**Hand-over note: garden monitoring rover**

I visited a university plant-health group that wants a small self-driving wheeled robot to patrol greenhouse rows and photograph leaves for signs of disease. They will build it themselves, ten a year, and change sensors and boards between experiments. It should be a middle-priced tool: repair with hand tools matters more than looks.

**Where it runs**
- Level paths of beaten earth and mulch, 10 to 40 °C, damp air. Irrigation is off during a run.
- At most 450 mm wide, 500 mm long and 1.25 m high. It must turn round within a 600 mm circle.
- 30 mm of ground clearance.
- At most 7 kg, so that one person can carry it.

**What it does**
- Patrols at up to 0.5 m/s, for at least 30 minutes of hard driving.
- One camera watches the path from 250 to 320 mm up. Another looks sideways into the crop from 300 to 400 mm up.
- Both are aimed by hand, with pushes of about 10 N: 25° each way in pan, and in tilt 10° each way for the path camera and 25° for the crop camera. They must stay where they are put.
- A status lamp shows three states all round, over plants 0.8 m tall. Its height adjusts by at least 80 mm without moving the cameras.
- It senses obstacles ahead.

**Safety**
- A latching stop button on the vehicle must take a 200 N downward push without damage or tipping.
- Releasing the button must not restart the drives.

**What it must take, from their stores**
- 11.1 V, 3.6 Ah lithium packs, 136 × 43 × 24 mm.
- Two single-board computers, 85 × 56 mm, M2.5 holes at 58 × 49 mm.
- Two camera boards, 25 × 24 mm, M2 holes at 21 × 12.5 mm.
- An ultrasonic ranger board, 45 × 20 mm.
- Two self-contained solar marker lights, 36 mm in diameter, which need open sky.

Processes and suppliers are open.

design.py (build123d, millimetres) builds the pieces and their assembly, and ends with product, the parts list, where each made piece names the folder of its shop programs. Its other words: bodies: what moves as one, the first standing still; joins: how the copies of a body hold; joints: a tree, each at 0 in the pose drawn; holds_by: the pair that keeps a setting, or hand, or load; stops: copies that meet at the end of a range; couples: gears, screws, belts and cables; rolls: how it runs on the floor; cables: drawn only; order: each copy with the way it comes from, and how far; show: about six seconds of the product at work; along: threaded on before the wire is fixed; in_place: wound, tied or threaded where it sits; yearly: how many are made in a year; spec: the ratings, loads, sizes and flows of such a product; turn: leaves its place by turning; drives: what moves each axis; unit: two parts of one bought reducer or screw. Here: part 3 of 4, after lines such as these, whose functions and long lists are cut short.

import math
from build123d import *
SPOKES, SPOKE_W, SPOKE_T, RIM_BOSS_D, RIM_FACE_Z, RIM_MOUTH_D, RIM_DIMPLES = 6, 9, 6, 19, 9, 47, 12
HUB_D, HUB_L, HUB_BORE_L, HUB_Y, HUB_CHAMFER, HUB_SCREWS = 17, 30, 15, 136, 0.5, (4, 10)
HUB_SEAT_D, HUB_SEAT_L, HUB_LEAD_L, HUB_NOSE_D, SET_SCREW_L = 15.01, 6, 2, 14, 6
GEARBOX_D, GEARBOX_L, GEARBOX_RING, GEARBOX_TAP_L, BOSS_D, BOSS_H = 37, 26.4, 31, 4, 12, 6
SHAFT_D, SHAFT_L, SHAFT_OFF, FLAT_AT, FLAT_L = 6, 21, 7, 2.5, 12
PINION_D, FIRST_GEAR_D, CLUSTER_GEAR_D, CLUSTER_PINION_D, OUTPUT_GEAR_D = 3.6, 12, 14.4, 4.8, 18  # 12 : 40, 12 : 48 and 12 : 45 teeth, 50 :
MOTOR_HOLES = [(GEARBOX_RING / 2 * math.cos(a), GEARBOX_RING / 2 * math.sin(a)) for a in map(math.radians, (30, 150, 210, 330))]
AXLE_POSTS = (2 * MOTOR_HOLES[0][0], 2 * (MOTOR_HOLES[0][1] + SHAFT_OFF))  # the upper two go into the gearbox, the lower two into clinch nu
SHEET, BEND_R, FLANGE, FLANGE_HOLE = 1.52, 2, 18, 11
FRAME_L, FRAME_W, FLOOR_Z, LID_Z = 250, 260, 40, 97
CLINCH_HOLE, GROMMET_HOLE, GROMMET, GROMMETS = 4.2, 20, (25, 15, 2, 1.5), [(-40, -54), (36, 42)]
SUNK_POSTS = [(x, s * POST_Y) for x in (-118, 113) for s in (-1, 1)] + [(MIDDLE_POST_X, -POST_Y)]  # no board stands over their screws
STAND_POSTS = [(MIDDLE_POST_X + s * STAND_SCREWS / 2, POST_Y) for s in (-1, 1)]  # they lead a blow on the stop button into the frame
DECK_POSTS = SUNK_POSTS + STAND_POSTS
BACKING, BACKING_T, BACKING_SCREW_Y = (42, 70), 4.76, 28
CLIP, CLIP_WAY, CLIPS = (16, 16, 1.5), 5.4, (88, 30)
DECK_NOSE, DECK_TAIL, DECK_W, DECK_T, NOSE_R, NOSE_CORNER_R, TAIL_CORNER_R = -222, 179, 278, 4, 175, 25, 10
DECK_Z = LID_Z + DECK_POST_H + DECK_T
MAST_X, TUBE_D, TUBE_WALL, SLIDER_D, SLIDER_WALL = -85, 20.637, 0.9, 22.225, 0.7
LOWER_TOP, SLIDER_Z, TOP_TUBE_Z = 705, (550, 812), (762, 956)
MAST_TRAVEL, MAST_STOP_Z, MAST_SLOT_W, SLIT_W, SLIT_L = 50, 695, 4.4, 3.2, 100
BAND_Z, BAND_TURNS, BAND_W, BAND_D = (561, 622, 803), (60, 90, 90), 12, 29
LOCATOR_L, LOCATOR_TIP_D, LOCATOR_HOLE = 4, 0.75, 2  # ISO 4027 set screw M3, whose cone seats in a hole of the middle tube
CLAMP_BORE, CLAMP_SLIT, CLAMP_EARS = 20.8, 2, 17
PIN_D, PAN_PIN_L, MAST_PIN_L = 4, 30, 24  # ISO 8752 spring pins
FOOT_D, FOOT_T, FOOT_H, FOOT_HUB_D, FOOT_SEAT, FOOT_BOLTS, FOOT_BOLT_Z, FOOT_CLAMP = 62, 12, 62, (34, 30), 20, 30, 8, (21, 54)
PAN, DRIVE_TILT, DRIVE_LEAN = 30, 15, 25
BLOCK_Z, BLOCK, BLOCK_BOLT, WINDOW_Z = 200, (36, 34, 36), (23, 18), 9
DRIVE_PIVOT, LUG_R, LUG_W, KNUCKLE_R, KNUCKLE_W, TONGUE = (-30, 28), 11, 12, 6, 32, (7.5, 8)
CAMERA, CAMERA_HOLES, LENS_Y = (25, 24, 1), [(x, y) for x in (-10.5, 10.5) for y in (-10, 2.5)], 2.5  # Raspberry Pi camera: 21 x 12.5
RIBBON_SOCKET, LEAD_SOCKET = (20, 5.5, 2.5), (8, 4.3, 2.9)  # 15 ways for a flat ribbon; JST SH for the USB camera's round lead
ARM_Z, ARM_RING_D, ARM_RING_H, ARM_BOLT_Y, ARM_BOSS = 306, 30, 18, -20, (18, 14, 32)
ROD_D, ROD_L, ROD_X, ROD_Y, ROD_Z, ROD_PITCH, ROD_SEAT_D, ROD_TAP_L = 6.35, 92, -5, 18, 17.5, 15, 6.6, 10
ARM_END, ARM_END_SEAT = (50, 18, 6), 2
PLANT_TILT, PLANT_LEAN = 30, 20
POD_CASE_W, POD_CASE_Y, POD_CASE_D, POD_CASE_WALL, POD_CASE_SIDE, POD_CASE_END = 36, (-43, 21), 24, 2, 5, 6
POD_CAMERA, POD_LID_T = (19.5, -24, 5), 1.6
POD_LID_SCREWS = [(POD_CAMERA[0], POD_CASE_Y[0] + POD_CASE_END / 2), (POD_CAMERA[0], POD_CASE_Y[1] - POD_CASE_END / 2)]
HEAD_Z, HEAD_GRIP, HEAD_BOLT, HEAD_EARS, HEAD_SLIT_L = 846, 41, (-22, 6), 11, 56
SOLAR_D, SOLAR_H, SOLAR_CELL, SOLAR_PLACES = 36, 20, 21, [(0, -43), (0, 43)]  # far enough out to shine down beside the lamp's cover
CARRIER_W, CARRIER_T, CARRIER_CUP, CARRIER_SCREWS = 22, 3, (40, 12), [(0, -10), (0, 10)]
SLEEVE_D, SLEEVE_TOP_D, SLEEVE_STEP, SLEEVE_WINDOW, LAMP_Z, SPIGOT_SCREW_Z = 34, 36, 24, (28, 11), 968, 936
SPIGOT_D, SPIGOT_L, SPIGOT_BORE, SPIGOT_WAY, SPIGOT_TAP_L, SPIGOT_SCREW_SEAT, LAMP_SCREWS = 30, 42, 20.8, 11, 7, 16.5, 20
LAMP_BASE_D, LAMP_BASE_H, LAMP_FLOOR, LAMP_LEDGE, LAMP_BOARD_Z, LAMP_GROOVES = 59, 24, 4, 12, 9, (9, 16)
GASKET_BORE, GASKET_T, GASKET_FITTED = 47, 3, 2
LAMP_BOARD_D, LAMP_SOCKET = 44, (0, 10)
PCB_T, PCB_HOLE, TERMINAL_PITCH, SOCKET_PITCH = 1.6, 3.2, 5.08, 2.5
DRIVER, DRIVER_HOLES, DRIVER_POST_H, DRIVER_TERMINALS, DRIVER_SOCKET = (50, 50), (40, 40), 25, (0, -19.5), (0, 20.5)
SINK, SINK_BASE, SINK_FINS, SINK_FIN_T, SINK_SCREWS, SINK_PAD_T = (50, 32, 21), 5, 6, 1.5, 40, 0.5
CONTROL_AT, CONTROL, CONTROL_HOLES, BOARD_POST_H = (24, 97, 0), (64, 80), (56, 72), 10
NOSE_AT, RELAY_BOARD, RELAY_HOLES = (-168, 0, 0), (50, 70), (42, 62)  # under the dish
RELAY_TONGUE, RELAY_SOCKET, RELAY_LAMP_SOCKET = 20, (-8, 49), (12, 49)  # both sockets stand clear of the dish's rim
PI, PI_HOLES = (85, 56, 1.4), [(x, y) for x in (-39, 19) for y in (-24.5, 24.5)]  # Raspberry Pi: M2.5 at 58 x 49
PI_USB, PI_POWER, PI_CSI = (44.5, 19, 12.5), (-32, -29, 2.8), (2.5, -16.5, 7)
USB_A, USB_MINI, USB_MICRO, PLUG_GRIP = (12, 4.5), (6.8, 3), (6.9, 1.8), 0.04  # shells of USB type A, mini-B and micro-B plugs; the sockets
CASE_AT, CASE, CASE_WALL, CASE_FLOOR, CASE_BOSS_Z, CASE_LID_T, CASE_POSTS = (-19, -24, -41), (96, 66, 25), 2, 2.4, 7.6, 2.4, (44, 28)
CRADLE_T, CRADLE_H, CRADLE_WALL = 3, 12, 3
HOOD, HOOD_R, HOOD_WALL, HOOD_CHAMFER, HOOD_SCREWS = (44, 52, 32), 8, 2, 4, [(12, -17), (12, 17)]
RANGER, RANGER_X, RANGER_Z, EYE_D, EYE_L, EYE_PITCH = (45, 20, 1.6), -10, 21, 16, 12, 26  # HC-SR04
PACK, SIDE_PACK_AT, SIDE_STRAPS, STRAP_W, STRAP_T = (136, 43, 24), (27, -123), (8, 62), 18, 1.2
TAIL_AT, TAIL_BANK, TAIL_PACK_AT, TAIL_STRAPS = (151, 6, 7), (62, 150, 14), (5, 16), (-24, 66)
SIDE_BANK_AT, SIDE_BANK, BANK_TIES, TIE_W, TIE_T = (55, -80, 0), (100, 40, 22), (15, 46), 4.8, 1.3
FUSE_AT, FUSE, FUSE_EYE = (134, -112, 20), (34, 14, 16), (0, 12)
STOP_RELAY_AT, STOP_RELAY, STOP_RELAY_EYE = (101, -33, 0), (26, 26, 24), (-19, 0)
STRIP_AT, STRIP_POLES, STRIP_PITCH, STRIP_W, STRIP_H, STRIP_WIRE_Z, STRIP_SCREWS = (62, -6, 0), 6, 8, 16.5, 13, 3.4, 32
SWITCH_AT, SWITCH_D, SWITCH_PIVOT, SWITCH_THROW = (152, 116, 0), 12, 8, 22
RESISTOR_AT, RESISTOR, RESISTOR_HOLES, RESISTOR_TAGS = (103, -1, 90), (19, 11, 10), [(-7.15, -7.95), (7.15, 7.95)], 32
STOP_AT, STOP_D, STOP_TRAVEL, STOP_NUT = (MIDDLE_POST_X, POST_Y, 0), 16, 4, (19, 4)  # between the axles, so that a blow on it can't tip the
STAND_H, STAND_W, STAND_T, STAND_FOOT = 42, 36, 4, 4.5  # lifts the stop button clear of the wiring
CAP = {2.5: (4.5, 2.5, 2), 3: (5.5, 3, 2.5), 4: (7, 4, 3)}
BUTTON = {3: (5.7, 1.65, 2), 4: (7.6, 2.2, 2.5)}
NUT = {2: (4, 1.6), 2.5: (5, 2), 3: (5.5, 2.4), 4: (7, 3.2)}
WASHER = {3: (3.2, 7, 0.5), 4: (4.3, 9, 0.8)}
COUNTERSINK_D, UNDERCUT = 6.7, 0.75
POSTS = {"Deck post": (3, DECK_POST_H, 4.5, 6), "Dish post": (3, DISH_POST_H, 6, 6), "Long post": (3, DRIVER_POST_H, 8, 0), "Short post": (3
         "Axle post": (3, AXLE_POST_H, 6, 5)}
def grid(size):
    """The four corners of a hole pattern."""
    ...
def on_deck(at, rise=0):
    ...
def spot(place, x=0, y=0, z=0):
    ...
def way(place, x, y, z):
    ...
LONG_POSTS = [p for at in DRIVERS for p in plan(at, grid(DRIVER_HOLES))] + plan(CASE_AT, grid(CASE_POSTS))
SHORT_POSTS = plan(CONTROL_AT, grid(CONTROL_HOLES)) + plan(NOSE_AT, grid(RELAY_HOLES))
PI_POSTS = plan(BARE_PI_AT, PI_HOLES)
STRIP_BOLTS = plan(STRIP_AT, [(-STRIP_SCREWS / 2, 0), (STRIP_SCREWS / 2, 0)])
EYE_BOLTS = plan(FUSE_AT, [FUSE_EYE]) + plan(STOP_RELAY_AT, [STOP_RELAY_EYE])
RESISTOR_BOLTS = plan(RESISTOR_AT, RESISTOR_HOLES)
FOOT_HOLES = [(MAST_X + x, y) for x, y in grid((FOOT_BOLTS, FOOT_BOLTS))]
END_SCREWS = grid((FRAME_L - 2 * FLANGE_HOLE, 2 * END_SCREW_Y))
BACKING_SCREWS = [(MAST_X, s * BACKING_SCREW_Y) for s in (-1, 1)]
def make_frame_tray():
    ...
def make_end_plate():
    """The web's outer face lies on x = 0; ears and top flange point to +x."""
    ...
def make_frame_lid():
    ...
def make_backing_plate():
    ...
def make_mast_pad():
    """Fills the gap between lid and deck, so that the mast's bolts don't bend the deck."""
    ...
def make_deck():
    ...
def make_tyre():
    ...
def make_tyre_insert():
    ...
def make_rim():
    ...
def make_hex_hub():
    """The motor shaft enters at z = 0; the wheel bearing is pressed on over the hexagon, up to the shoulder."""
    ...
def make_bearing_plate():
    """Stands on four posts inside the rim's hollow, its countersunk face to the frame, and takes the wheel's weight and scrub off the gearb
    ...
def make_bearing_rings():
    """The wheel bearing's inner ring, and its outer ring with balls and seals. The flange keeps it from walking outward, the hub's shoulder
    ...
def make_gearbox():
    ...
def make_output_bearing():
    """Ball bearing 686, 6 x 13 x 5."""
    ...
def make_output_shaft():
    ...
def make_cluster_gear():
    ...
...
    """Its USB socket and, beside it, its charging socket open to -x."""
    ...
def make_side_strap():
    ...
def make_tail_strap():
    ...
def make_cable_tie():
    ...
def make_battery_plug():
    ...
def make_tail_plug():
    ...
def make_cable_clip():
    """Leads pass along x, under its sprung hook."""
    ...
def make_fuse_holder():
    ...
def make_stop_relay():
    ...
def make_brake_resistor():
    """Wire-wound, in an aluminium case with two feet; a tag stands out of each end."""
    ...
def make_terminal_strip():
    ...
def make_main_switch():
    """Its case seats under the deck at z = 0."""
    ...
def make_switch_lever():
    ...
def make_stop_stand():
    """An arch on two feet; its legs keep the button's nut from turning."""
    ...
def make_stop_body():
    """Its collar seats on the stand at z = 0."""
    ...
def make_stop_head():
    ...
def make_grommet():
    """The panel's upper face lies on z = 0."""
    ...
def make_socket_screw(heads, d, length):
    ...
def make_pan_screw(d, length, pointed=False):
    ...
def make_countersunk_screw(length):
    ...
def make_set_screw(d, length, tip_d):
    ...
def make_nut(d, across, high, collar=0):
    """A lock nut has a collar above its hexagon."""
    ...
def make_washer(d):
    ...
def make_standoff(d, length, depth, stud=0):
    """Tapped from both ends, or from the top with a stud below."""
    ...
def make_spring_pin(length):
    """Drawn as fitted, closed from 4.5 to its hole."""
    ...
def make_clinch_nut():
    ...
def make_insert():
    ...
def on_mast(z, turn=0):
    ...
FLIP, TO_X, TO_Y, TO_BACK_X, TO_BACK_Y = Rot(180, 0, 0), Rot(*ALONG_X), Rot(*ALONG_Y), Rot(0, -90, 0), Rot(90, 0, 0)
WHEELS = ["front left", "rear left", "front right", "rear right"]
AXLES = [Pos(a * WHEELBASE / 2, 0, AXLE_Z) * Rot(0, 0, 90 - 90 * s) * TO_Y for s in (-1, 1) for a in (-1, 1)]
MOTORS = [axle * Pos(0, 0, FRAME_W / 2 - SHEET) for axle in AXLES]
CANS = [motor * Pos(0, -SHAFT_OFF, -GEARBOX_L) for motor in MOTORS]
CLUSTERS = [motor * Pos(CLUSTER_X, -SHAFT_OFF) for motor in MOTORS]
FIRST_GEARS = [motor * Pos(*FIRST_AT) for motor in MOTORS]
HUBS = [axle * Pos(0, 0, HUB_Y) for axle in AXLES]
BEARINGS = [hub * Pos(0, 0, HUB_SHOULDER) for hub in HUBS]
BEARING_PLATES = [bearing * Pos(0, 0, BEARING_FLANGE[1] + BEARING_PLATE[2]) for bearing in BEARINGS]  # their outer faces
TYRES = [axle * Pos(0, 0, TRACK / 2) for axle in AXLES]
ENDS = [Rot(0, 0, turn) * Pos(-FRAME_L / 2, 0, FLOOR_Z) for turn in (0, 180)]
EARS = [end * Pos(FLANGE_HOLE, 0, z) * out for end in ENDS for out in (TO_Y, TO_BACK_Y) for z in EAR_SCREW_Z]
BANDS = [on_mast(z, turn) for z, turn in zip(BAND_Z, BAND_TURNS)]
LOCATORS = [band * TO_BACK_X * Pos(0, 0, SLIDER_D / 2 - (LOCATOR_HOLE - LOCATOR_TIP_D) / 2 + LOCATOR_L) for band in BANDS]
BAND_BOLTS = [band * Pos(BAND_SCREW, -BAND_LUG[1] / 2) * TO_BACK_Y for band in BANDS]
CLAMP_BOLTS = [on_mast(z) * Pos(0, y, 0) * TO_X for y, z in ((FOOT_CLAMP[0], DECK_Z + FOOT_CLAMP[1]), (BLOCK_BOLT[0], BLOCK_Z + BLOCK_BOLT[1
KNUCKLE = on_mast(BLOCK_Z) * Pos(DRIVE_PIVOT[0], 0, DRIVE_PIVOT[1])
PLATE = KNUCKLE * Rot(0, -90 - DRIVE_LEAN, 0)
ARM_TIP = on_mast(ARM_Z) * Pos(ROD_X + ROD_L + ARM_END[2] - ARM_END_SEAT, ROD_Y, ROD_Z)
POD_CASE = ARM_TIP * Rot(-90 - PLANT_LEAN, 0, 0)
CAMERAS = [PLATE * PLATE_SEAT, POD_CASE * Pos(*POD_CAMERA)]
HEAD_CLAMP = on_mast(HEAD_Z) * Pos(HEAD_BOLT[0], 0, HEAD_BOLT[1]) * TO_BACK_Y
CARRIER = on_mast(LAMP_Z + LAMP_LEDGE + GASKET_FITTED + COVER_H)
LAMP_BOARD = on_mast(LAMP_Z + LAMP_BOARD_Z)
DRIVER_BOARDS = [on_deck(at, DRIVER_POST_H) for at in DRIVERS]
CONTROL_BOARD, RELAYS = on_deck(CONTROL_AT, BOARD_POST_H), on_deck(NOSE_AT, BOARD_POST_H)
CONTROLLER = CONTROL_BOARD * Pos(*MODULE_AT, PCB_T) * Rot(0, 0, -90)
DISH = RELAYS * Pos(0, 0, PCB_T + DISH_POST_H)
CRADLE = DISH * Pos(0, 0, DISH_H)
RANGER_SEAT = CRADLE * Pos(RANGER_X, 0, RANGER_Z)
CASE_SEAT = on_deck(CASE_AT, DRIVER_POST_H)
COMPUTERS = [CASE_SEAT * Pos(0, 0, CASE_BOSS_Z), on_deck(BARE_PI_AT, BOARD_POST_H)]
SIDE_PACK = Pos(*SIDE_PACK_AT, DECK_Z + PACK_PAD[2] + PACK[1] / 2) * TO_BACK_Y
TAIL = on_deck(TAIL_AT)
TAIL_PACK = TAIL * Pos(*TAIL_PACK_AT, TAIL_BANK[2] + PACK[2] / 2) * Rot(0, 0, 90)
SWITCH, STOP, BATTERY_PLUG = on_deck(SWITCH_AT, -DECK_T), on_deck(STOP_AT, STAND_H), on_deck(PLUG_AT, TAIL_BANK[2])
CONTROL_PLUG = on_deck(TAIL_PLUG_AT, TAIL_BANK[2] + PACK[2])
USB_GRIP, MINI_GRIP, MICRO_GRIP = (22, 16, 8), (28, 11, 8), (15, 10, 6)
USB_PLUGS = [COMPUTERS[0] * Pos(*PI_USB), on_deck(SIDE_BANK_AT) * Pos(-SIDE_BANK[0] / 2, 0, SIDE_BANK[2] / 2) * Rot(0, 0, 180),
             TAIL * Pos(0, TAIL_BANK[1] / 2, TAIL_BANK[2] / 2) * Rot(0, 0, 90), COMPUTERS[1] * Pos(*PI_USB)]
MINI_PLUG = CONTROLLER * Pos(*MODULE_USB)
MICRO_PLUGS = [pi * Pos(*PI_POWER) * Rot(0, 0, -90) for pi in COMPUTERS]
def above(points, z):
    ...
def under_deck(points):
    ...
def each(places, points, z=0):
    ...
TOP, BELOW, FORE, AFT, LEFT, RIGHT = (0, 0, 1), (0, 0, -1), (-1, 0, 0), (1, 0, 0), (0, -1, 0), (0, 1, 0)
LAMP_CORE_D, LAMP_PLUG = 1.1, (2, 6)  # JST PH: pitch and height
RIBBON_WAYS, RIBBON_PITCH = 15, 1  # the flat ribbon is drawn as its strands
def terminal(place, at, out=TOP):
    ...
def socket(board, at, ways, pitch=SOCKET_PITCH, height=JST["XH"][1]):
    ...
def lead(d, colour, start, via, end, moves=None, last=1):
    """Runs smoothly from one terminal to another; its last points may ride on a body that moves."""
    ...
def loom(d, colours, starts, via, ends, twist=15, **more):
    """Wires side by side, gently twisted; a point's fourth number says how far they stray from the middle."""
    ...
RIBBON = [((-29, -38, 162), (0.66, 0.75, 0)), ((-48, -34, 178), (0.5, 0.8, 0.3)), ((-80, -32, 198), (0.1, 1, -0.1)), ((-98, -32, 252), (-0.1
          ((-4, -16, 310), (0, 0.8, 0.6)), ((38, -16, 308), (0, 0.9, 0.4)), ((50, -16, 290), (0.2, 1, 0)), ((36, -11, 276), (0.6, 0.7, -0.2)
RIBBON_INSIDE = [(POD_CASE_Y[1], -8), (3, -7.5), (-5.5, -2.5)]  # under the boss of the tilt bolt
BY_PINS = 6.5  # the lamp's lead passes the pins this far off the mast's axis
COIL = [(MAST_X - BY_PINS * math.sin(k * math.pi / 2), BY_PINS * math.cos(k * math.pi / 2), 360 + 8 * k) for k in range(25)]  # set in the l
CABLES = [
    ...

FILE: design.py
    *[lead(RIBBON_PITCH, "white", terminal(COMPUTERS[0], (PI_CSI[0], PI_CSI[1] + v, PI_CSI[2])),
           [*(Vector(p) + Vector(across).normalized() * v for p, across in RIBBON), *(spot(POD_CASE, POD_CAMERA[0] + v, y, z) for y, z in RIBBON_INSIDE)],
           terminal(CAMERAS[1], (v, CAMERA[1] / 2, -1.3), RIGHT), "plant camera", 8) for v in [(k - RIBBON_WAYS // 2) * RIBBON_PITCH for k in range(RIBBON_WAYS)]],
    # lamp: a four-core lead with a plug at each end, from the relay board through the foot and up inside the mast; it is drawn as its cores
    *loom(LAMP_CORE_D, "black black black black", socket(RELAYS, RELAY_LAMP_SOCKET, 4, *LAMP_PLUG),
         [(-152, 49, 136), (-139, 46, 137), (-132, 33, 122), (-131, 14, 111), (-119, 1, 109.5), (-100, 0, 111), (-89, 3, 121), *[(MAST_X, BY_PINS, z) for z in (LOWER_PINS[0], BLOCK_Z, ARM_Z, ARM_Z + 30)], *COIL,
          *[(MAST_X, BY_PINS, z) for z in (SLIDER_Z[0] + 30, MAST_STOP_Z + 10, TOP_PIN_Z + 10)], *[(MAST_X, 0, z) for z in (LAMP_Z - 20, LAMP_Z + 14)],
          *[(MAST_X, y, LAMP_Z + z) for y, z in ((-5, 42), (5, 54), (14, 42))]], socket(LAMP_BOARD, LAMP_SOCKET, 4, *LAMP_PLUG), moves="mast", last=7),
]

if __name__ == "__main__":
    gearbox, bearing, shaft, cluster, can, rotor = make_gearbox(), make_output_bearing(), make_output_shaft(), make_cluster_gear(), make_motor_can(), make_motor_rotor()
    hub, rim, tyre, foam, end_plate, band, rod = make_hex_hub(), make_rim(), make_tyre(), make_tyre_insert(), make_end_plate(), make_band_clamp(), make_arm_rod()
    first_gear, bearing_plate, (inner_ring, outer_ring) = make_first_gear(), make_bearing_plate(), make_bearing_rings()
    driver, sink, pad, lens, eye = make_driver_board(), make_heat_sink(), make_thermal_pad(), make_camera_lens(), make_ranger_eye()
    computer, ports, headers, light, cell = make_computer_board(), make_computer_ports(), make_computer_headers(), make_solar_light(), make_solar_cell()
    pack, side_strap, tail_strap, tie, grommet = make_battery_pack(), make_side_strap(), make_tail_strap(), make_cable_tie(), make_grommet()
    usb, micro = make_plug((9, *USB_A), USB_GRIP), make_plug((4.5, *USB_MICRO), MICRO_GRIP)
    clinch, insert, set_screw, deck_screw = make_clinch_nut(), make_insert(), make_set_screw(4, SET_SCREW_L, 3), make_countersunk_screw(8)
    locator, mast_pin, plate_screw, short_bolt = make_set_screw(3, LOCATOR_L, LOCATOR_TIP_D), make_spring_pin(MAST_PIN_L), make_socket_screw(BUTTON, 3, 10), make_socket_screw(CAP, 3, 12)
    resistor_screw, resistor_nut = make_pan_screw(2, 10), make_nut(2, *NUT[2])
    motor_screw, frame_screw, wheel_screw = make_socket_screw(BUTTON, 3, 5), make_socket_screw(BUTTON, 3, 6), make_socket_screw(BUTTON, 4, 25)
    bolt, band_screw = make_socket_screw(CAP, 4, 25), make_socket_screw(CAP, 3, 14)
    long_screw, case_screw = make_socket_screw(CAP, 3, 16), make_pan_screw(2.5, 25)
    post_screw, board_screw, eye_screw, pi_screw, pi_post_screw = make_pan_screw(3, 8), make_pan_screw(3, 6), make_pan_screw(3, 10), make_pan_screw(2.5, 6), make_pan_screw(2.5, 8)
    dish_screw, strip_screw = make_pan_screw(3, 18), make_pan_screw(2.5, 14)
    hood_screw, camera_screw, pan_pin, clip = make_pan_screw(2.9, 9.5, True), make_pan_screw(2.2, 6.5, True), make_spring_pin(PAN_PIN_L), make_cable_clip()
    small_nut, nut, small_lock_nut, lock_nut, washer = make_nut(2.5, *NUT[2.5]), make_nut(3, *NUT[3]), make_nut(3, *NUT[3], 1.6), make_nut(4, *NUT[4], 1.8), make_washer(4)
    deck_post, dish_post, long_post, short_post, pi_post, axle_post = (make_standoff(*sizes) for sizes in POSTS.values())
    washer_t = WASHER[4][2]
    flange_z = LID_Z - 2 * SHEET

    assembly = Compound(children=[
        Pos(0, 0, FLOOR_Z) * make_frame_tray(),  # Frame tray-1
        *[place * clip for place in above(grid(CLIPS), FLOOR_Z + SHEET)],  # Cable clip
        *[end * end_plate for end in ENDS],  # End plate
        Pos(0, 0, LID_Z - SHEET) * make_frame_lid(),  # Frame lid-1
        *[place * FLIP * clinch for place in above(DECK_POSTS + END_SCREWS, flange_z)],  # Clinch nut
        *[ear * Pos(0, 0, FRAME_W / 2 - 2 * SHEET) * FLIP * clinch for ear in EARS],  # Clinch nut
        *[place * FLIP * clinch for place in each(MOTORS, grid(AXLE_POSTS)[1::2])],  # Axle nut
        *[ear * Pos(0, 0, FRAME_W / 2) * frame_screw for ear in EARS],  # Frame screw
        *[place * frame_screw for place in above(END_SCREWS + BACKING_SCREWS, LID_Z)],  # Frame screw
        *[place * grommet for place in above(GROMMETS, LID_Z)],  # Grommet
        on_mast(LID_Z - SHEET - BACKING_T) * make_backing_plate(),  # Backing plate-1
        on_mast(LID_Z) * make_mast_pad(),  # Mast pad-1
        *[place * deck_post for place in above(DECK_POSTS, LID_Z)],  # Deck post
        Pos(0, 0, DECK_Z - DECK_T) * make_deck(),  # Deck-1
        *[place * deck_screw for place in above(SUNK_POSTS, DECK_Z)],  # Deck screw

        *[motor * gearbox for motor in MOTORS],  # Gearbox
        *[motor * Pos(0, 0, -6) * bearing for motor in MOTORS],  # Output bearing
        *[motor * shaft for motor in MOTORS],  # Output shaft
        *[place * cluster for place in CLUSTERS],  # Cluster gear
        *[place * first_gear for place in FIRST_GEARS],  # First gear
        *[place * can for place in CANS],  # Motor can
        *[place * rotor for place in CANS],  # Motor rotor
        *[motor * Pos(x, y - SHAFT_OFF, SHEET) * motor_screw for motor in MOTORS for x, y in MOTOR_HOLES[:2]],  # Motor screw
        *[place * axle_post for place in each(MOTORS, grid(AXLE_POSTS), SHEET)],  # Axle post
        *[place * FLIP * bearing_plate for place in BEARING_PLATES],  # Bearing plate
        *[place * plate_screw for place in each(BEARING_PLATES, grid(AXLE_POSTS), 0)],  # Bearing screw
        *[place * outer_ring for place in BEARINGS],  # Outer ring
        *[place * inner_ring for place in BEARINGS],  # Inner ring
        *[place * hub for place in HUBS],  # Hex hub
        *[place * Pos(0, -FLAT_AT - SET_SCREW_L, z) * TO_BACK_Y * set_screw for place in HUBS for z in HUB_SCREWS],  # Set screw
        *[place * rim for place in TYRES],  # Rim
        *[place * tyre for place in TYRES],  # Tyre
        *[place * foam for place in TYRES],  # Tyre insert
        *[place * Pos(0, 0, RIM_FACE_Z) * wheel_screw for place in TYRES],  # Wheel screw

        on_mast(DECK_Z) * make_mast_foot(),  # Mast foot-1
        *[place * washer for place in above(FOOT_HOLES, DECK_Z + FOOT_BOLT_Z)],  # Foot washer
        *[place * bolt for place in above(FOOT_HOLES, DECK_Z + FOOT_BOLT_Z + washer_t)],  # Foot bolt
        *[place * side * Pos(0, 0, CLAMP_EARS / 2) * washer for place in CLAMP_BOLTS for side in (Pos(), FLIP)],  # Clamp washer
        *[place * Pos(0, 0, CLAMP_EARS / 2 + washer_t) * bolt for place in CLAMP_BOLTS],  # Clamp bolt
        *[place * FLIP * Pos(0, 0, CLAMP_EARS / 2 + washer_t) * lock_nut for place in CLAMP_BOLTS],  # Clamp nut
        on_mast(LOWER_Z) * make_lower_tube(),  # Lower tube-1
        *[on_mast(z) * TO_X * Pos(0, 0, PAN_PIN_L / 2) * pan_pin for z in PAN_PINS],  # Pan pin
        *[on_mast(z) * TO_X * Pos(0, 0, MAST_PIN_L / 2) * Rot(0, 0, 90) * mast_pin for z in (*LOWER_PINS, TOP_PIN_Z)],  # Mast pin
        on_mast(SLIDER_Z[0]) * TO_BACK_X * make_middle_tube(),  # Middle tube-1
        on_mast(TOP_TUBE_Z[0]) * make_top_tube(),  # Top tube-1
        *[place * band for place in BANDS],  # Band clamp
        *[place * band_screw for place in BAND_BOLTS],  # Band screw
        *[place * locator for place in LOCATORS],  # Band locator

        on_mast(BLOCK_Z) * make_camera_clamp(),  # Camera clamp-1
        PLATE * make_camera_plate(),  # Camera plate-1
        KNUCKLE * TO_BACK_Y * Pos(0, 0, KNUCKLE_W / 2) * washer,  # Plate washer-1
        KNUCKLE * TO_BACK_Y * Pos(0, 0, KNUCKLE_W / 2 + washer_t) * make_socket_screw(CAP, 4, 35),  # Plate bolt-1
        KNUCKLE * TO_Y * Pos(0, 0, KNUCKLE_W / 2 - NUT[4][1]) * Rot(0, 0, 30) * lock_nut,  # Plate nut-1
        on_mast(ARM_Z) * make_arm_clamp(),  # Arm clamp-1
        on_mast(ARM_Z) * Pos(ROD_X, ROD_Y, ROD_ZS[0]) * TO_X * rod,  # Bright rod-1
        on_mast(ARM_Z) * Pos(ROD_X, ROD_Y, ROD_ZS[1]) * TO_X * rod,  # Black rod-1

        *[on_mast(ARM_Z) * Pos(-ARM_BOSS[0] / 2, ROD_Y, z) * TO_BACK_X * short_bolt for z in ROD_ZS],  # Rod screw
        ARM_TIP * TO_BACK_X * make_arm_end(),  # Arm end-1
        *[ARM_TIP * Pos(0, 0, z - ROD_Z) * TO_X * short_bolt for z in ROD_ZS],  # Arm end screw
        ARM_TIP * TO_BACK_X * Pos(0, 0, ARM_END[2] - ARM_END_SEAT) * Rot(0, 0, 30) * small_lock_nut,  # Tilt nut-1
        POD_CASE * make_camera_case(),  # Camera case-1
        POD_CASE * Pos(0, 0, POD_CASE_D / 2) * make_camera_lid(),  # Camera lid-1
        ARM_TIP * TO_X * Pos(0, 0, POD_CASE_W) * make_washer(3),  # Tilt washer-1
        ARM_TIP * TO_X * Pos(0, 0, POD_CASE_W + WASHER[3][2]) * make_socket_screw(CAP, 3, 45),  # Tilt bolt-1
        CAMERAS[0] * make_camera_board(LEAD_SOCKET),  # USB camera board-1
        CAMERAS[0] * lens,  # USB camera lens-1
        CAMERAS[1] * make_camera_board(RIBBON_SOCKET),  # Camera board-1
        CAMERAS[1] * lens,  # Camera lens-1
        *[place * camera_screw for place in each(CAMERAS, CAMERA_HOLES, CAMERA[2]) + each([POD_CASE], POD_LID_SCREWS, POD_CASE_D / 2 + POD_LID_T)],  # Camera screw

        on_mast(HEAD_Z) * make_mast_head(),  # Mast head-1
        HEAD_CLAMP * Pos(0, 0, HEAD_EARS / 2) * long_screw,  # Head bolt-1
        HEAD_CLAMP * FLIP * Pos(0, 0, HEAD_EARS / 2) * small_lock_nut,  # Head nut-1
        on_mast(LAMP_Z) * make_lamp_spigot(),  # Lamp spigot-1
        on_mast(SPIGOT_SCREW_Z) * TO_X * Pos(0, 0, SPIGOT_SCREW_SEAT) * make_socket_screw(CAP, 4, 8),  # Spigot screw-1
        on_mast(LAMP_Z) * make_lamp_base(),  # Lamp base-1
        on_mast(LAMP_Z) * make_lamp_bung(),  # Lamp bung-1
        LAMP_BOARD * make_lamp_board(),  # Lamp board-1
        *[LAMP_BOARD * Pos(s * LAMP_SCREWS / 2, 0, PCB_T) * long_screw for s in (-1, 1)],  # Lamp screw
        on_mast(LAMP_Z + LAMP_LEDGE) * make_lamp_gasket(),  # Lamp gasket-1
        on_mast(LAMP_Z + LAMP_LEDGE + GASKET_T, BAND_TURNS[0]) * make_diffuser(),  # Diffuser-1
        on_mast(LAMP_Z + LAMP_LEDGE + GASKET_FITTED) * make_lamp_cover(),  # Lamp cover-1
        CARRIER * make_solar_carrier(),  # Solar carrier-1
        *[place * hood_screw for place in each([CARRIER], CARRIER_SCREWS, CARRIER_T)],  # Carrier screw
        *[place * light for place in each([CARRIER], SOLAR_PLACES, CARRIER_T + SOLAR_H)],  # Solar light
        *[place * cell for place in each([CARRIER], SOLAR_PLACES, CARRIER_T + SOLAR_H)],  # Solar cell

        *[place * long_post for place in above(LONG_POSTS, DECK_Z)],  # Long post
        *[place * short_post for place in above(SHORT_POSTS, DECK_Z)],  # Short post
        *[place * post_screw for place in under_deck(LONG_POSTS + SHORT_POSTS)],  # Post screw
        *[place * pi_post for place in above(PI_POSTS, DECK_Z)],  # Computer post
        *[place * pi_post_screw for place in under_deck(PI_POSTS)],  # Computer post screw
        *[place * driver for place in DRIVER_BOARDS],  # Driver board
        *[place * Pos(0, 0, -SINK_PAD_T) * pad for place in DRIVER_BOARDS],  # Thermal pad
        *[place * Pos(0, 0, -SINK_PAD_T) * sink for place in DRIVER_BOARDS],  # Heat sink
        *[place * post_screw for place in each(DRIVER_BOARDS, SINK_HOLES, PCB_T)],  # Sink screw
        CONTROL_BOARD * make_control_board(),  # Control board-1
        CONTROLLER * make_controller_module(),  # Controller module-1
        *[place * board_screw for place in each(DRIVER_BOARDS, grid(DRIVER_HOLES), PCB_T) + each([CONTROL_BOARD], grid(CONTROL_HOLES), PCB_T) + each([CASE_SEAT], grid(CASE_POSTS), CASE_FLOOR)],  # Board screw
        RELAYS * make_relay_board(),  # Relay board-1
        *[place * dish_post for place in each([RELAYS], grid(RELAY_HOLES), PCB_T)],  # Dish post
        DISH * make_nose_dish(),  # Nose dish-1
        CRADLE * make_ranger_cradle(),  # Ranger cradle-1
        CRADLE * Pos(0, 0, CRADLE_T) * make_ranger_hood(),  # Ranger hood-1
        RANGER_SEAT * make_ranger_board(),  # Ranger board-1
        *[RANGER_SEAT * Pos(0, s * EYE_PITCH / 2) * TO_BACK_X * eye for s in (-1, 1)],  # Ranger transducer
        *[place * FLIP * hood_screw for place in each([CRADLE], HOOD_SCREWS)],  # Hood screw
        *[place * dish_screw for place in each([CRADLE], grid(RELAY_HOLES), CRADLE_T)],  # Dish screw
        CASE_SEAT * make_computer_case(),  # Computer case-1
        *[place * insert for place in each([CASE_SEAT], PI_HOLES, CASE_BOSS_Z)],  # Case insert
        CASE_SEAT * Pos(0, 0, CASE[2]) * make_computer_lid(),  # Computer lid-1
        *[place * case_screw for place in each([CASE_SEAT], PI_HOLES, CASE[2] + CASE_LID_T)],  # Case screw
        *[place * computer for place in COMPUTERS],  # Computer board
        *[place * ports for place in COMPUTERS],  # Computer ports
        *[place * headers for place in COMPUTERS],  # Computer headers
        *[place * pi_screw for place in each(COMPUTERS[1:], PI_HOLES, PI[2])],  # Computer screw

        Pos(*SIDE_PACK_AT, DECK_Z) * make_battery_pad(),  # Battery pad-1
        SIDE_PACK * pack,  # Drive battery-1
        TAIL_PACK * pack,  # Tail battery-1
        on_deck(SIDE_BANK_AT) * make_power_pack(SIDE_BANK),  # White power pack-1
        TAIL * Rot(0, 0, -90) * make_power_pack((TAIL_BANK[1], TAIL_BANK[0], TAIL_BANK[2])),  # Black power pack-1
        *[on_deck((x, SIDE_PACK_AT[1], 90)) * side_strap for x in SIDE_STRAPS],  # Side strap
        *[TAIL * Pos(0, y) * tail_strap for y in TAIL_STRAPS],  # Tail strap
        *[on_deck((x, SIDE_BANK_AT[1], 90)) * tie for x in BANK_TIES],  # Cable tie
        *[place * usb for place in (USB_PLUGS[0], *USB_PLUGS[2:])],  # Black USB plug
        USB_PLUGS[1] * usb,  # White USB plug-1
        MINI_PLUG * make_plug((6.5, *USB_MINI), MINI_GRIP),  # Mini USB plug-1
        *[place * micro for place in MICRO_PLUGS],  # Micro USB plug
        BATTERY_PLUG * make_battery_plug(),  # Battery plug-1
        CONTROL_PLUG * make_tail_plug(),  # Tail plug-1
        on_deck(FUSE_AT) * make_fuse_holder(),  # Fuse holder-1
        on_deck(STOP_RELAY_AT) * make_stop_relay(),  # Stop relay-1
        *[place * eye_screw for place in above(EYE_BOLTS, DECK_Z + 2)],  # Eye screw
        *[place * nut for place in under_deck(EYE_BOLTS)],  # Eye nut
        on_deck(RESISTOR_AT) * make_brake_resistor(),  # Brake resistor-1
        *[place * resistor_screw for place in above(RESISTOR_BOLTS, DECK_Z + 2)],  # Resistor screw
        *[place * resistor_nut for place in under_deck(RESISTOR_BOLTS)],  # Resistor nut
        on_deck(STRIP_AT) * make_terminal_strip(),  # Terminal strip-1
        *[place * strip_screw for place in above(STRIP_BOLTS, DECK_Z + 2 * STRIP_WIRE_Z)],  # Strip screw
        *[place * small_nut for place in under_deck(STRIP_BOLTS)],  # Strip nut
        SWITCH * make_main_switch(),  # Main switch-1
        SWITCH * Pos(0, 0, SWITCH_PIVOT) * Rot(0, -SWITCH_THROW / 2, 0) * make_switch_lever(),  # Switch lever-1
        on_deck(SWITCH_AT) * make_nut(SWITCH_D, 14, 2.5),  # Switch nut-1
        on_deck(STOP_AT) * make_stop_stand(),  # Stop stand-1
        *[place * short_bolt for place in above(STAND_POSTS, DECK_Z + STAND_T)],  # Stand screw
        STOP * make_stop_body(),  # Stop button-1
        STOP * make_stop_head(),  # Stop head-1
        STOP * Pos(0, 0, -STAND_T) * FLIP * Rot(0, 0, 30) * make_nut(STOP_D, *STOP_NUT),  # Stop nut-1
    ])


def copies(name, first, last=None):
    return [f"{name}-{n}" for n in range(first, (last or first) + 1)]


def made(folder, material, finish, **more):
    return {"folder": folder, "material": material, "finish": finish, **more}


def bought(name, material, finish, grams, **more):
    return {"bought": name, "material": material, "finish": finish, "grams": grams, **more}


def thread(d, start, end, male=False):
    return {"male": male, "d": d, "pitch": {2.5: 0.45, 3: 0.5, 4: 0.7}.get(d, 1), "from": list(start), "to": list(end)}


def post(name, grams, metal="brass", finish="brass"):
    d, length, depth, stud = POSTS[name]
    sold_as = f"male-female hexagon standoff M{d} x {length} + {stud}" if stud else f"hexagon standoff M{d} x {length}, female-female"
    below = thread(d, (0, 0, -UNDERCUT), (0, 0, -stud), True) if stud else thread(d, (0, 0, 0), (0, 0, depth))
    return {name: bought(f"{sold_as}, {NUT[d][0]} across flats, {metal}", metal, finish, grams, threads=[below, thread(d, (0, 0, length), (0, 0, length - depth))])}


def put(names, source, travel=40):
    return {"put": [names] if isinstance(names, str) else names, "from": list(source), "travel": travel}


def plug_in(name, socket, travel=10, aside=0):
    """Lowered in front of its socket, then pushed home."""
    return {"put": [name], "path": [list(way(socket, travel, 0, 0)), *[[aside, 0, 0]] * bool(aside), [0, 0, 45]]}


def out(place):
    return way(place, 0, 0, 1)


GEARMOTOR = "gear motor with spur gearbox 37 mm, 50:1, 12 V, 96 rpm, 0.78 N m, 1.4 A, ball-bearing output"
WHEEL = "model truck wheel 130 x 60, tyre glued on a chromed rim, foam insert, 12 mm hexagon"
BEARING_UNIT = "flanged ball bearing F6802-2RS, 15 x 24 x 5, flange 26 x 1.1, sealed"
USB_CAMERA = "USB camera module 5 MP, 5 V 0.2 A, 25 x 24, with its round lead"
COMPUTER, CAMERA_UNIT = "single-board computer Raspberry Pi 3 with memory card, 5 V 2.5 A", "camera module 8 MP, 3.3 V, 25 x 24"
RANGER_UNIT, SOLAR = "ultrasonic ranger HC-SR04, 5 V 15 mA", "self-contained solar light head 36 mm, with its own 1.2 V NiMH cell and LED"
SWITCH_UNIT, STOP_UNIT = "toggle switch M12, on-off, SPST, 15 A 12 V DC", "emergency stop button 16 mm, 30 mm head, twist release, 1 NC, for a 4 mm panel"
ALU, TUBE_ALU, ANODISED, BLACK, WHITE = "aluminium 5052-H32", "aluminium 6061-T6", "black anodised", "black plastic", "white plastic"
GEARMOTOR_PARTS = ["Gearbox", "Output bearing", "Output shaft", "Cluster gear", "First gear", "Motor can", "Motor rotor"]
COMPUTER_PARTS = ["Computer board", "Computer ports", "Computer headers"]
# A screw that has no lock nut and goes into metal is set with thread locker; one that passes the deck or a rim has a dry nylon patch instead, which spares the ABS
STANDARD = {
    "CLINCH M3": ["Clinch nut", "Axle nut"], "INSERT M2.5x4": ["Case insert"], "ISO4026 M4x6": ["Set screw"], "ISO10642 M3x8": ["Deck screw"],
    "ISO7380 M3x5": ["Motor screw"], "ISO7380 M3x6": ["Frame screw"], "ISO7380 M3x10": ["Bearing screw"], "ISO7380 M4x25": ["Wheel screw"],
    "ISO4762 M3x12": ["Rod screw", "Arm end screw", "Stand screw"], "ISO4762 M3x14": ["Band screw"], "ISO4762 M3x16": ["Head bolt", "Lamp screw"], "ISO4762 M3x45": ["Tilt bolt"],
    "ISO4762 M4x8": ["Spigot screw"], "ISO4762 M4x25": ["Foot bolt", "Clamp bolt"], "ISO4762 M4x35": ["Plate bolt"],
    "ISO7045 M2x10": ["Resistor screw"], "ISO7045 M2.5x6": ["Computer screw"], "ISO7045 M2.5x8": ["Computer post screw"], "ISO7045 M2.5x14": ["Strip screw"], "ISO7045 M2.5x25": ["Case screw"],
    "ISO7045 M3x6": ["Board screw"], "ISO7045 M3x8": ["Post screw", "Sink screw"], "ISO7045 M3x10": ["Eye screw"], "ISO7045 M3x18": ["Dish screw"],
    "TAPPING 2.2x6.5": ["Camera screw"], "TAPPING 2.9x9.5": ["Hood screw", "Carrier screw"], "ISO7089 M4": ["Foot washer", "Clamp washer"],
    "NYLON M3": ["Tilt washer"], "NYLON M4": ["Plate washer"],  # they slip before the lock nuts do, when a camera is tilted
    "ISO4032 M2": ["Resistor nut"], "ISO4032 M2.5": ["Strip nut"], "ISO4032 M3": ["Eye nut"], "ISO10511 M3": ["Tilt nut", "Head nut"], "ISO10511 M4": ["Clamp nut", "Plate nut"],
}


def wheel_steps(n):
    axis = out(AXLES[n - 1])
    return [put([f"Tyre-{n}", f"Tyre insert-{n}", f"Rim-{n}"], axis, 60), put(f"Wheel screw-{n}", axis, 50)]


def drive_steps(n):
    """The hub, on the motor's shaft, centres the bearing plate before its screws are drawn tight."""
    axis = out(AXLES[n - 1])
    inward = [-v for v in axis]
    return [put(copies("Axle nut", 2 * n - 1, 2 * n), inward, 20), {"put": [f"{part}-{n}" for part in GEARMOTOR_PARTS], "path": [[40 * v for v in inward], [0, 0, 60]]},
            put(copies("Motor screw", 2 * n - 1, 2 * n), axis), put(copies("Axle post", 4 * n - 3, 4 * n), axis),
            {"group": f"hub {n}", "steps": [put(f"Bearing plate-{n}", axis), put([f"Outer ring-{n}", f"Inner ring-{n}"], inward), put(f"Hex hub-{n}", inward)]},
            put(f"@hub {n}", axis), put(copies("Bearing screw", 4 * n - 3, 4 * n), axis), put(copies("Set screw", 2 * n - 1, 2 * n), TOP)]


def band_steps(n):
    return [put(f"Band clamp-{n}", TOP, 270), put(f"Band locator-{n}", out(LOCATORS[n - 1])), put(f"Band screw-{n}", out(BAND_BOLTS[n - 1]))]


def clamp_steps(n):
    return [put(f"Clamp washer-{2 * n - 1}", AFT), put(f"Clamp bolt-{n}", AFT), put(f"Clamp washer-{2 * n}", FORE), put(f"Clamp nut-{n}", FORE)]


def driver_steps(n):
    return [{"group": f"driver {n}", "steps": [put(f"Heat sink-{n}", TOP), put(f"Thermal pad-{n}", TOP), put(f"Driver board-{n}", TOP), put(copies("Sink screw", 2 * n - 1, 2 * n), TOP)]},
            put(f"@driver {n}", TOP), put(copies("Board screw", 4 * n - 3, 4 * n), TOP)]


def end_steps(n):
    first = 12 + 4 * (n - 1)
    ears = [(copies("Clinch nut", k, k + 1), way(EARS[k - 12], 0, 0, -1)) for k in (first, first + 2)]
    return [{"group": f"end {n}", "steps": [put(f"End plate-{n}", TOP), put(copies("Clinch nut", 6 + 2 * n, 7 + 2 * n), BELOW, 20), *(put(nuts, source, 20) for nuts, source in ears)]},
            put(f"@end {n}", way(ENDS[n - 1], -1, 0, 0)), *(put(copies("Frame screw", k, k + 1), out(EARS[k - 1])) for k in (4 * n - 3, 4 * n - 1))]


product = {
    "name": "Garden monitoring rover",
    "yearly": 10,
    "pieces": {
        "Frame tray": made("frame_tray", ALU, ANODISED),
        "End plate": made("end_plate", ALU, ANODISED),
        "Frame lid": made("frame_lid", ALU, ANODISED),
        "Backing plate": made("backing_plate", ALU, "aluminium"),
        "Mast pad": made("mast_pad", "ABS", BLACK),
        "Deck": made("deck", "ABS", "#d8232f plastic"),
        "Hex hub": made("hex_hub", TUBE_ALU, "aluminium"),
        "Bearing plate": made("bearing_plate", ALU, "aluminium"),
        "Mast foot": made("mast_foot", "PETG", WHITE),
        "Lower tube": made("lower_tube", TUBE_ALU, ANODISED),
        "Middle tube": made("middle_tube", TUBE_ALU, ANODISED),
        "Top tube": made("top_tube", TUBE_ALU, ANODISED),
        "Band clamp": made("band_clamp", TUBE_ALU, "aluminium"),
        "Camera clamp": made("camera_clamp", "PETG", BLACK),
        "Camera plate": made("camera_plate", "PETG", BLACK),
        "Arm clamp": made("arm_clamp", "PETG", WHITE),
        "Bright rod": made("arm_rod", TUBE_ALU, "aluminium"),
        "Black rod": made("arm_rod", TUBE_ALU, ANODISED),
        "Arm end": made("arm_end", "PETG", WHITE),
        "Camera case": made("camera_case", "resin", "clear"),
        "Camera lid": made("camera_lid", "acrylic", "clear"),
        "Mast head": made("mast_head", "PETG", BLACK),
        "Lamp spigot": made("lamp_spigot", TUBE_ALU, "aluminium"),
        "Lamp base": made("lamp_base", "PETG", BLACK),
        "Lamp gasket": made("lamp_gasket", "foam", "black foam"),
        "Lamp cover": made("lamp_cover", "PETG", "#f4f4f0 translucent plastic"),
        "Solar carrier": made("solar_carrier", "PETG", BLACK),
        "Diffuser": made("diffuser", "PP", "#f4f4f0 translucent plastic"),
        "Lamp board": made("lamp_board", "FR4", "white board"),
        "Driver board": made("driver_board", "FR4", "blue board"),
        "Control board": made("control_board", "FR4", "green board"),
        "Relay board": made("relay_board", "FR4", "blue board"),
        "Heat sink": made("heat_sink", "aluminium 6063-T6", ANODISED),
        "Computer case": made("computer_case", "PETG", BLACK),
        "Computer lid": made("computer_lid", "PETG", BLACK),
        "Nose dish": made("nose_dish", "PETG", "#23386b plastic"),
        "Ranger cradle": made("ranger_cradle", "PETG", WHITE),
        "Ranger hood": made("ranger_hood", "PETG", BLACK),
        "Stop stand": made("stop_stand", "PETG", BLACK),

        "Tyre": bought(WHEEL, "rubber NR", "black rubber", 120),
        "Tyre insert": bought(WHEEL, "foam", "grey foam", 12),
        "Rim": bought(WHEEL, "ABS", "chrome", 30),
        "Inner ring": bought(BEARING_UNIT, "bearing steel 100Cr6", "steel", 2),
        "Outer ring": bought(BEARING_UNIT, "bearing steel 100Cr6", "steel", 5.5),
        "Gearbox": bought(GEARMOTOR, "steel", "zinc steel", 95, threads=[thread(3, (x, y - SHAFT_OFF, 0), (x, y - SHAFT_OFF, -GEARBOX_TAP_L)) for x, y in MOTOR_HOLES]),
        "Output bearing": bought(GEARMOTOR, "steel", "steel", 3),
        "Output shaft": bought(GEARMOTOR, "stainless steel", "steel", 16),
        "Cluster gear": bought(GEARMOTOR, "steel", "brass", 7),
        "First gear": bought(GEARMOTOR, "steel", "brass", 3.5),
        "Motor can": bought(GEARMOTOR, "steel", "zinc steel", 125),
        "Motor rotor": bought(GEARMOTOR, "steel and copper", "copper", 90),
        "Computer board": bought(COMPUTER, "FR4", "#1f7a3d plastic", 25),
        "Computer ports": bought(COMPUTER, "steel", "nickel plated", 14),
        "Computer headers": bought(COMPUTER, "PBT", BLACK, 4),
        "Camera board": bought(CAMERA_UNIT, "FR4", "#1f7a3d plastic", 2.5),
        "Camera lens": bought(CAMERA_UNIT, "PC", BLACK, 0.5),
        "USB camera board": bought(USB_CAMERA, "FR4", "#1f7a3d plastic", 2.5),
        "USB camera lens": bought(USB_CAMERA, "PC", BLACK, 0.5),
        "Controller module": bought("microcontroller module Arduino Nano, 7 to 12 V, with pin headers and mini-USB socket", "FR4", "blue plastic", 7),
        "Ranger board": bought(RANGER_UNIT, "FR4", "blue plastic", 4.5),
        "Ranger transducer": bought(RANGER_UNIT, "aluminium", "aluminium", 2),
        "Solar light": bought(SOLAR, "stainless steel", "stainless steel", 14),
        "Solar cell": bought(SOLAR, "glass", "#1b1d33 plastic", 2),
        "Drive battery": bought("lithium polymer battery pack 3S, 11.1 V 3.6 Ah, with 30 A protection board and thermistor", "lithium cells", "#1e6fd0 plastic", 270),
        "Tail battery": bought("lithium polymer battery pack 3S, 11.1 V 3.6 Ah, with 3 A protection board and thermistor", "lithium cells", "#1e6fd0 plastic", 270),
        "White power pack": bought("USB power pack 5 V 2.4 A, 4.4 Ah, with protection board and thermistor", "ABS", "#e8e2d2 plastic", 115),
        "Black power pack": bought("USB power pack 5 V 2.4 A, 6 Ah, with protection board and thermistor", "ABS", BLACK, 160),
        "Battery pad": bought("self-adhesive non-slip battery pad 130 x 20 x 1.5", "silicone", "black rubber", 4),
        "Side strap": bought("hook-and-loop battery strap 18 x 200", "nylon webbing", "black fabric", 3, flexible=True),
        "Tail strap": bought("hook-and-loop battery strap 18 x 250", "nylon webbing", "white fabric", 4, flexible=True),
        "Cable tie": bought("cable tie 4.8 x 200, nylon, 220 N", "pa66", BLACK, 1.45, flexible=True),
        "Black USB plug": bought("USB A plug, moulded on its lead", "PVC", BLACK, 4),
        "White USB plug": bought("USB A plug, moulded on its lead", "PVC", "#e8e2d2 plastic", 4),
        "Mini USB plug": bought("mini USB plug, moulded on its lead", "PVC", BLACK, 3),
        "Micro USB plug": bought("micro USB plug, moulded on its lead", "PVC", BLACK, 2),
        "Battery plug": bought("battery connector pair EC3, keyed, 60 A", "PA6", "#2456c8 plastic", 7),
        "Tail plug": bought("battery connector pair RCY, keyed, 3 A", "PA6", "#e8505a plastic", 1),
        "Fuse holder": bought("blade fuse holder with fixing eye and 7.5 A fuse, 32 V", "PA6", BLACK, 10),
        "Stop relay": bought("automotive changeover relay 30 A, 12 V coil with diode, with fixing eye", "PBT", "#4b45c4 plastic", 30),
        "Brake resistor": bought("wire-wound resistor 2.2 ohm 10 W in an aluminium case", "aluminium", "gold anodised", 6),
        "Terminal strip": bought("terminal strip, 6 poles linked three and three, 2.5 mm2, 24 A", "pa6", WHITE, 14),
        "Main switch": bought(SWITCH_UNIT, "thermoset plastic", BLACK, 22, threads=[thread(SWITCH_D, (0, 0, 0.5), (0, 0, 12), True)]),
        "Switch lever": bought(SWITCH_UNIT, "brass", "chrome", 5.5),
        "Switch nut": bought("panel nut M12 x 1", "brass", "nickel plated", 1.2, threads=[thread(SWITCH_D, (0, 0, 0), (0, 0, 2.5))]),
        "Stop button": bought(STOP_UNIT, "pa6", BLACK, 10, threads=[thread(STOP_D, (0, 0, -11), (0, 0, -0.5), True)]),
        "Stop head": bought(STOP_UNIT, "pa6", "red plastic", 6),
        "Stop nut": bought("panel nut M16 x 1", "pa6", "grey plastic", 1.5, threads=[thread(STOP_D, (0, 0, 0), (0, 0, 4))]),
        "Thermal pad": bought("insulating thermal pad 50 x 32 x 0.5", "silicone", "grey rubber", 2),
        "Grommet": bought("rubber grommet for a 20 mm hole, 20 x 15, 1.5 mm panel", "rubber", "black rubber", 1.9, flexible=True),
        "Lamp bung": bought("slit sealing insert 13 x 10, for a 3 mm lead with plugs", "rubber", "black rubber", 1.5),
        "Band locator": bought(f"set screw with cone point ISO 4027 M3 x {LOCATOR_L}", "steel", "blackened steel", 0.15, threads=[thread(3, (0, 0, 0), (0, 0, (3 - LOCATOR_TIP_D) / 2 - LOCATOR_L), True)]),
        "Cable clip": bought("self-adhesive cable clip 16 x 16, for 5 mm", "pa66", BLACK, 0.7),
        "Pan pin": bought(f"slotted spring pin ISO 8752 {PIN_D} x {PAN_PIN_L}, heavy duty, 11.24 kN", "spring steel", "oiled spring steel", 1.8),
        "Mast pin": bought(f"slotted spring pin ISO 8752 {PIN_D} x {MAST_PIN_L}, heavy duty, 11.24 kN", "spring steel", "oiled spring steel", 1.4),
        **post("Deck post", 1.4), **post("Dish post", 4.5), **post("Long post", 1.6, "aluminium", ANODISED), **post("Short post", 1.8), **post("Computer post", 1.5),
        **post("Axle post", 4.4, "steel", "zinc steel"),
        **{name: {"bought": standard} for standard, names in STANDARD.items() for name in names},
    },
    "bodies": {
        "frame": ["Frame tray-1"],
        **{f"{w} wheel": [f"{part}-{n}" for part in ("Output shaft", "Hex hub", "Inner ring", "Rim", "Tyre", "Tyre insert", "Wheel screw")] + copies("Set screw", 2 * n - 1, 2 * n) for n, w in enumerate(WHEELS, 1)},
        **{f"{w} cluster": [f"Cluster gear-{n}"] for n, w in enumerate(WHEELS, 1)},
        **{f"{w} first gear": [f"First gear-{n}"] for n, w in enumerate(WHEELS, 1)},
        **{f"{w} rotor": [f"Motor rotor-{n}"] for n, w in enumerate(WHEELS, 1)},
        "mast": ["Middle tube-1", "Top tube-1", "Mast pin-3", *copies("Band clamp", 1, 3), *copies("Band screw", 1, 3), *copies("Band locator", 1, 3), "Mast head-1", "Head bolt-1", "Head nut-1", "Solar carrier-1", *copies("Carrier screw", 1, 2), *copies("Solar light", 1, 2),
                 *copies("Solar cell", 1, 2), "Lamp spigot-1", "Spigot screw-1", "Lamp base-1", "Lamp bung-1", "Lamp board-1", *copies("Lamp screw", 1, 2), "Lamp gasket-1", "Diffuser-1", "Lamp cover-1"],
        "camera clamp": ["Camera clamp-1", "Clamp bolt-2", "Clamp nut-2", *copies("Clamp washer", 3, 4), "Plate bolt-1", "Plate washer-1", "Plate nut-1"],
        "drive camera": ["Camera plate-1", "USB camera board-1", "USB camera lens-1", *copies("Camera screw", 1, 4)],
        "arm": ["Arm clamp-1", "Clamp bolt-3", "Clamp nut-3", *copies("Clamp washer", 5, 6), "Bright rod-1", "Black rod-1", *copies("Rod screw", 1, 2), "Arm end-1", *copies("Arm end screw", 1, 2),
                "Tilt nut-1", "Tilt washer-1", "Tilt bolt-1"],
        "plant camera": ["Camera case-1", "Camera lid-1", "Camera board-1", "Camera lens-1", *copies("Camera screw", 5, 10)],
        "switch lever": ["Switch lever-1"],
        "stop head": ["Stop head-1"],
    },
    "joins": [
        *[[f"Clinch nut-{n}", sheet, "press"] for sheet, numbers in (("Frame tray-1", range(1, 8)), ("End plate-1", (8, 9, 12, 13, 14, 15)), ("End plate-2", (10, 11, 16, 17, 18, 19))) for n in numbers],
        *[[name, "Frame tray-1", "press"] for name in copies("Axle nut", 1, 8)],
        *[[f"{ring}-{n}", f"{seat}-{n}", "press"] for ring, seat in (("Outer ring", "Bearing plate"), ("Inner ring", "Hex hub")) for n in range(1, 5)],
        *[[f"Tyre-{n}", f"Rim-{n}", "glue"] for n in range(1, 5)],
        *[[name, "Computer case-1", "press"] for name in copies("Case insert", 1, 4)],  # melted in with a hot iron
        *[[name, "Lower tube-1", "press"] for name in copies("Pan pin", 1, 2) + copies("Mast pin", 1, 2)], ["Mast pin-3", "Top tube-1", "press"],
        *[[f"Solar light-{n}", other, "glue"] for n in (1, 2) for other in ("Solar carrier-1", f"Solar cell-{n}")],
        *[[name, "Middle tube-1", "clamp"] for name in copies("Band clamp", 1, 3)],
        ["Mast foot-1", "Lower tube-1", "clamp"], ["Mast head-1", "Top tube-1", "clamp"],
        ["Middle tube-1", "Top tube-1", "clamp"],  # the slit end has no screw of its own, the top band draws it shut
        *[[band, held, "tie"] for name, held in (("Side strap", "Drive battery-1"), ("Tail strap", "Tail battery-1"), ("Tail strap", "Black power pack-1"), ("Cable tie", "White power pack-1")) for band in copies(name, 1, 2)],
        *[[band, "Deck-1", "tie"] for name in ("Side strap", "Tail strap", "Cable tie") for band in copies(name, 1, 2)],
        # a USB plug is gripped by its socket's springs, and pulls out by hand
        ["Black USB plug-1", "Computer ports-1", "press"], ["Black USB plug-2", "Black power pack-1", "press"], ["White USB plug-1", "White power pack-1", "press"],
        *[[f"Micro USB plug-{n}", f"Computer ports-{n}", "press"] for n in (1, 2)], ["Black USB plug-3", "Computer ports-2", "press"], ["Mini USB plug-1", "Controller module-1", "press"],
        ["Controller module-1", "Control board-1", "solder"],
        *[[f"{part}-{n}", f"Computer board-{n}", "solder"] for part in COMPUTER_PARTS[1:] for n in (1, 2)],
        ["Battery pad-1", "Drive battery-1", "glue"], *[[name, "Frame tray-1", "glue"] for name in copies("Cable clip", 1, 4)],
        ["Battery plug-1", "Black power pack-1", "rests"], ["Tail plug-1", "Tail battery-1", "rests"],  # their stiff leads keep them there
    ],
    "joints": [
        *[{"name": w + name, "type": "hinge", "on": "frame", "moves": w + moves, "at": spot(place), "axis": LEFT}
          for name, moves, places in (("", " wheel", MOTORS), (" cluster", " cluster", CLUSTERS), (" first gear", " first gear", FIRST_GEARS), (" rotor", " rotor", CANS)) for w, place in zip(WHEELS, places)],
        # the two lower bands lock the height: they squeeze the middle tube's slit end onto the lower tube
        {"name": "mast height", "type": "slide", "on": "frame", "moves": "mast", "at": (MAST_X, 0, MAST_STOP_Z), "axis": TOP, "range": [-MAST_TRAVEL, MAST_TRAVEL], "holds_by": ["Middle tube-1", "Lower tube-1"]},
        {"name": "drive pan", "type": "hinge", "on": "frame", "moves": "camera clamp", "at": (MAST_X, 0, BLOCK_Z + WINDOW_Z), "axis": TOP, "range": [-PAN, PAN], "holds_by": ["Camera clamp-1", "Lower tube-1"]},
        {"name": "drive tilt", "type": "hinge", "on": "camera clamp", "moves": "drive camera", "at": spot(PLATE), "axis": LEFT, "range": [-DRIVE_TILT, DRIVE_TILT], "holds_by": ["Camera plate-1", "Camera clamp-1"]},
        {"name": "plant pan", "type": "hinge", "on": "frame", "moves": "arm", "at": (MAST_X, 0, ARM_Z + WINDOW_Z), "axis": TOP, "range": [-PAN, PAN], "holds_by": ["Arm clamp-1", "Lower tube-1"]},
        {"name": "plant tilt", "type": "hinge", "on": "arm", "moves": "plant camera", "at": spot(ARM_TIP), "axis": FORE, "range": [-PLANT_TILT, PLANT_TILT], "holds_by": ["Camera case-1", "Arm end-1"]},
        {"name": "main switch", "type": "hinge", "on": "frame", "moves": "switch lever", "at": spot(SWITCH, z=SWITCH_PIVOT), "axis": RIGHT, "range": [0, SWITCH_THROW], "holds_by": ["Switch lever-1", "Main switch-1"]},
        {"name": "stop", "type": "slide", "on": "frame", "moves": "stop head", "at": spot(STOP), "axis": BELOW, "range": [0, STOP_TRAVEL], "holds_by": ["Stop head-1", "Stop button-1"]},
    ],
    "stops": [{"joint": joint, "at": s * reach, "between": between} for s in (-1, 1) for joint, reach, between in (
        ("mast height", MAST_TRAVEL, ["Middle tube-1", "Mast pin-2"]), ("drive pan", PAN, ["Camera clamp-1", "Pan pin-1"]), ("drive tilt", DRIVE_TILT, ["Camera plate-1", "Camera clamp-1"]),
        ("plant pan", PAN, ["Arm clamp-1", "Pan pin-2"]), ("plant tilt", PLANT_TILT, ["Camera case-1", "Arm end screw-1"]))],

    "couples": [couple for n, w in enumerate(WHEELS, 1) for couple in (
        {"follows": f"{w} cluster", "drive": w, "ratio": -OUTPUT_GEAR_D / CLUSTER_PINION_D, "between": [f"Cluster gear-{n}", f"Output shaft-{n}"], "unit": True},
        {"follows": f"{w} first gear", "drive": f"{w} cluster", "ratio": -CLUSTER_GEAR_D / PINION_D, "between": [f"First gear-{n}", f"Cluster gear-{n}"], "unit": True},
        {"follows": f"{w} rotor", "drive": f"{w} first gear", "ratio": -FIRST_GEAR_D / PINION_D, "between": [f"Motor rotor-{n}", f"First gear-{n}"], "unit": True})],
    # A turn on the spot on mulch asks 0.4 to 0.5 N m.
    "drives": [{"joint": w, "by": [f"Motor can-{n}", f"Motor rotor-{n}"], "rated": 0.61, "peak": 0.61, "speed": 96 * 6, "brake": False} for n, w in enumerate(WHEELS, 1)],
    "rolls": {"along": FORE, "wheels": [[w, f"Tyre-{n}"] for n, w in enumerate(WHEELS, 1)]},
    # Rails: drive pack 11.1 V, 4.4 A at most, through plug, 7.5 A fuse and stop relay (87 to 30) to the terminal strip and the four drivers (35 A each, limited to 1.1 A), one for each motor.
    # At rest the stop relay (30 to 87a) lays that rail on the brake resistor, into which the motors brake through the drivers' diodes; the friction of the gearmotors then holds on a gentle slope.
    # Tail pack 11.1 V, 0.6 A, through plug, the control board's 1 A fuse and the main switch. It feeds the relay board and the lamp; through a diode of its own, so that USB can't feed back,
    # the controller, which makes 5 V for the ranger; and the stop loop: stop button, self-holding relay, the stop relay's coil. So main switch and stop button each cut the drives,
    # and these stay off until the start button on the control board is pressed. The controller reads the stop loop and the voltage of both packs; it drops its commands at a stop,
    # and 0.5 s after the last order. Both packs are unplugged to be charged.
    # Each computer has 5 V, 2.4 A from its own power pack, and feeds its camera: the drive camera by USB, the plant camera by ribbon. No holding brakes, encoders or fans.
    "cables": CABLES,
    "order": [
        put("Frame tray-1", TOP), put(copies("Clinch nut", 1, 7), BELOW, 20), put(copies("Cable clip", 1, 4), TOP, 60),
        *[step for n in range(1, 5) for step in drive_steps(n)],
        *end_steps(1), *end_steps(2),
        {"group": "lid", "steps": [put("Frame lid-1", TOP), put(copies("Grommet", 1, 2), TOP), put("Backing plate-1", BELOW), put(copies("Frame screw", 13, 14), TOP)]},
        put("@lid", TOP), put(copies("Frame screw", 9, 12), TOP), put(copies("Deck post", 1, 7), TOP), put("Mast pad-1", TOP),
        {"group": "deck", "steps": [
            put("Deck-1", TOP), put(copies("Long post", 1, 20) + copies("Short post", 1, 8) + copies("Computer post", 1, 4), TOP),
            put(copies("Post screw", 1, 28) + copies("Computer post screw", 1, 4), BELOW),
            put(["Terminal strip-1", "Fuse holder-1", "Stop relay-1", "Brake resistor-1"], TOP), put(copies("Strip screw", 1, 2) + copies("Eye screw", 1, 2) + copies("Resistor screw", 1, 2), TOP),
            put(copies("Strip nut", 1, 2) + copies("Eye nut", 1, 2) + copies("Resistor nut", 1, 2), BELOW), put(["Main switch-1", "Switch lever-1"], BELOW), put("Switch nut-1", TOP)]},
        put("@deck", TOP, 70), put(copies("Deck screw", 1, 5), TOP),
        {"group": "stop", "steps": [put("Stop stand-1", TOP), put(["Stop button-1", "Stop head-1"], TOP), put("Stop nut-1", BELOW)]}, put("@stop", TOP), put(copies("Stand screw", 1, 2), TOP),
        put("Mast foot-1", TOP), put(copies("Foot washer", 1, 4), TOP, 60), put(copies("Foot bolt", 1, 4), TOP, 80),
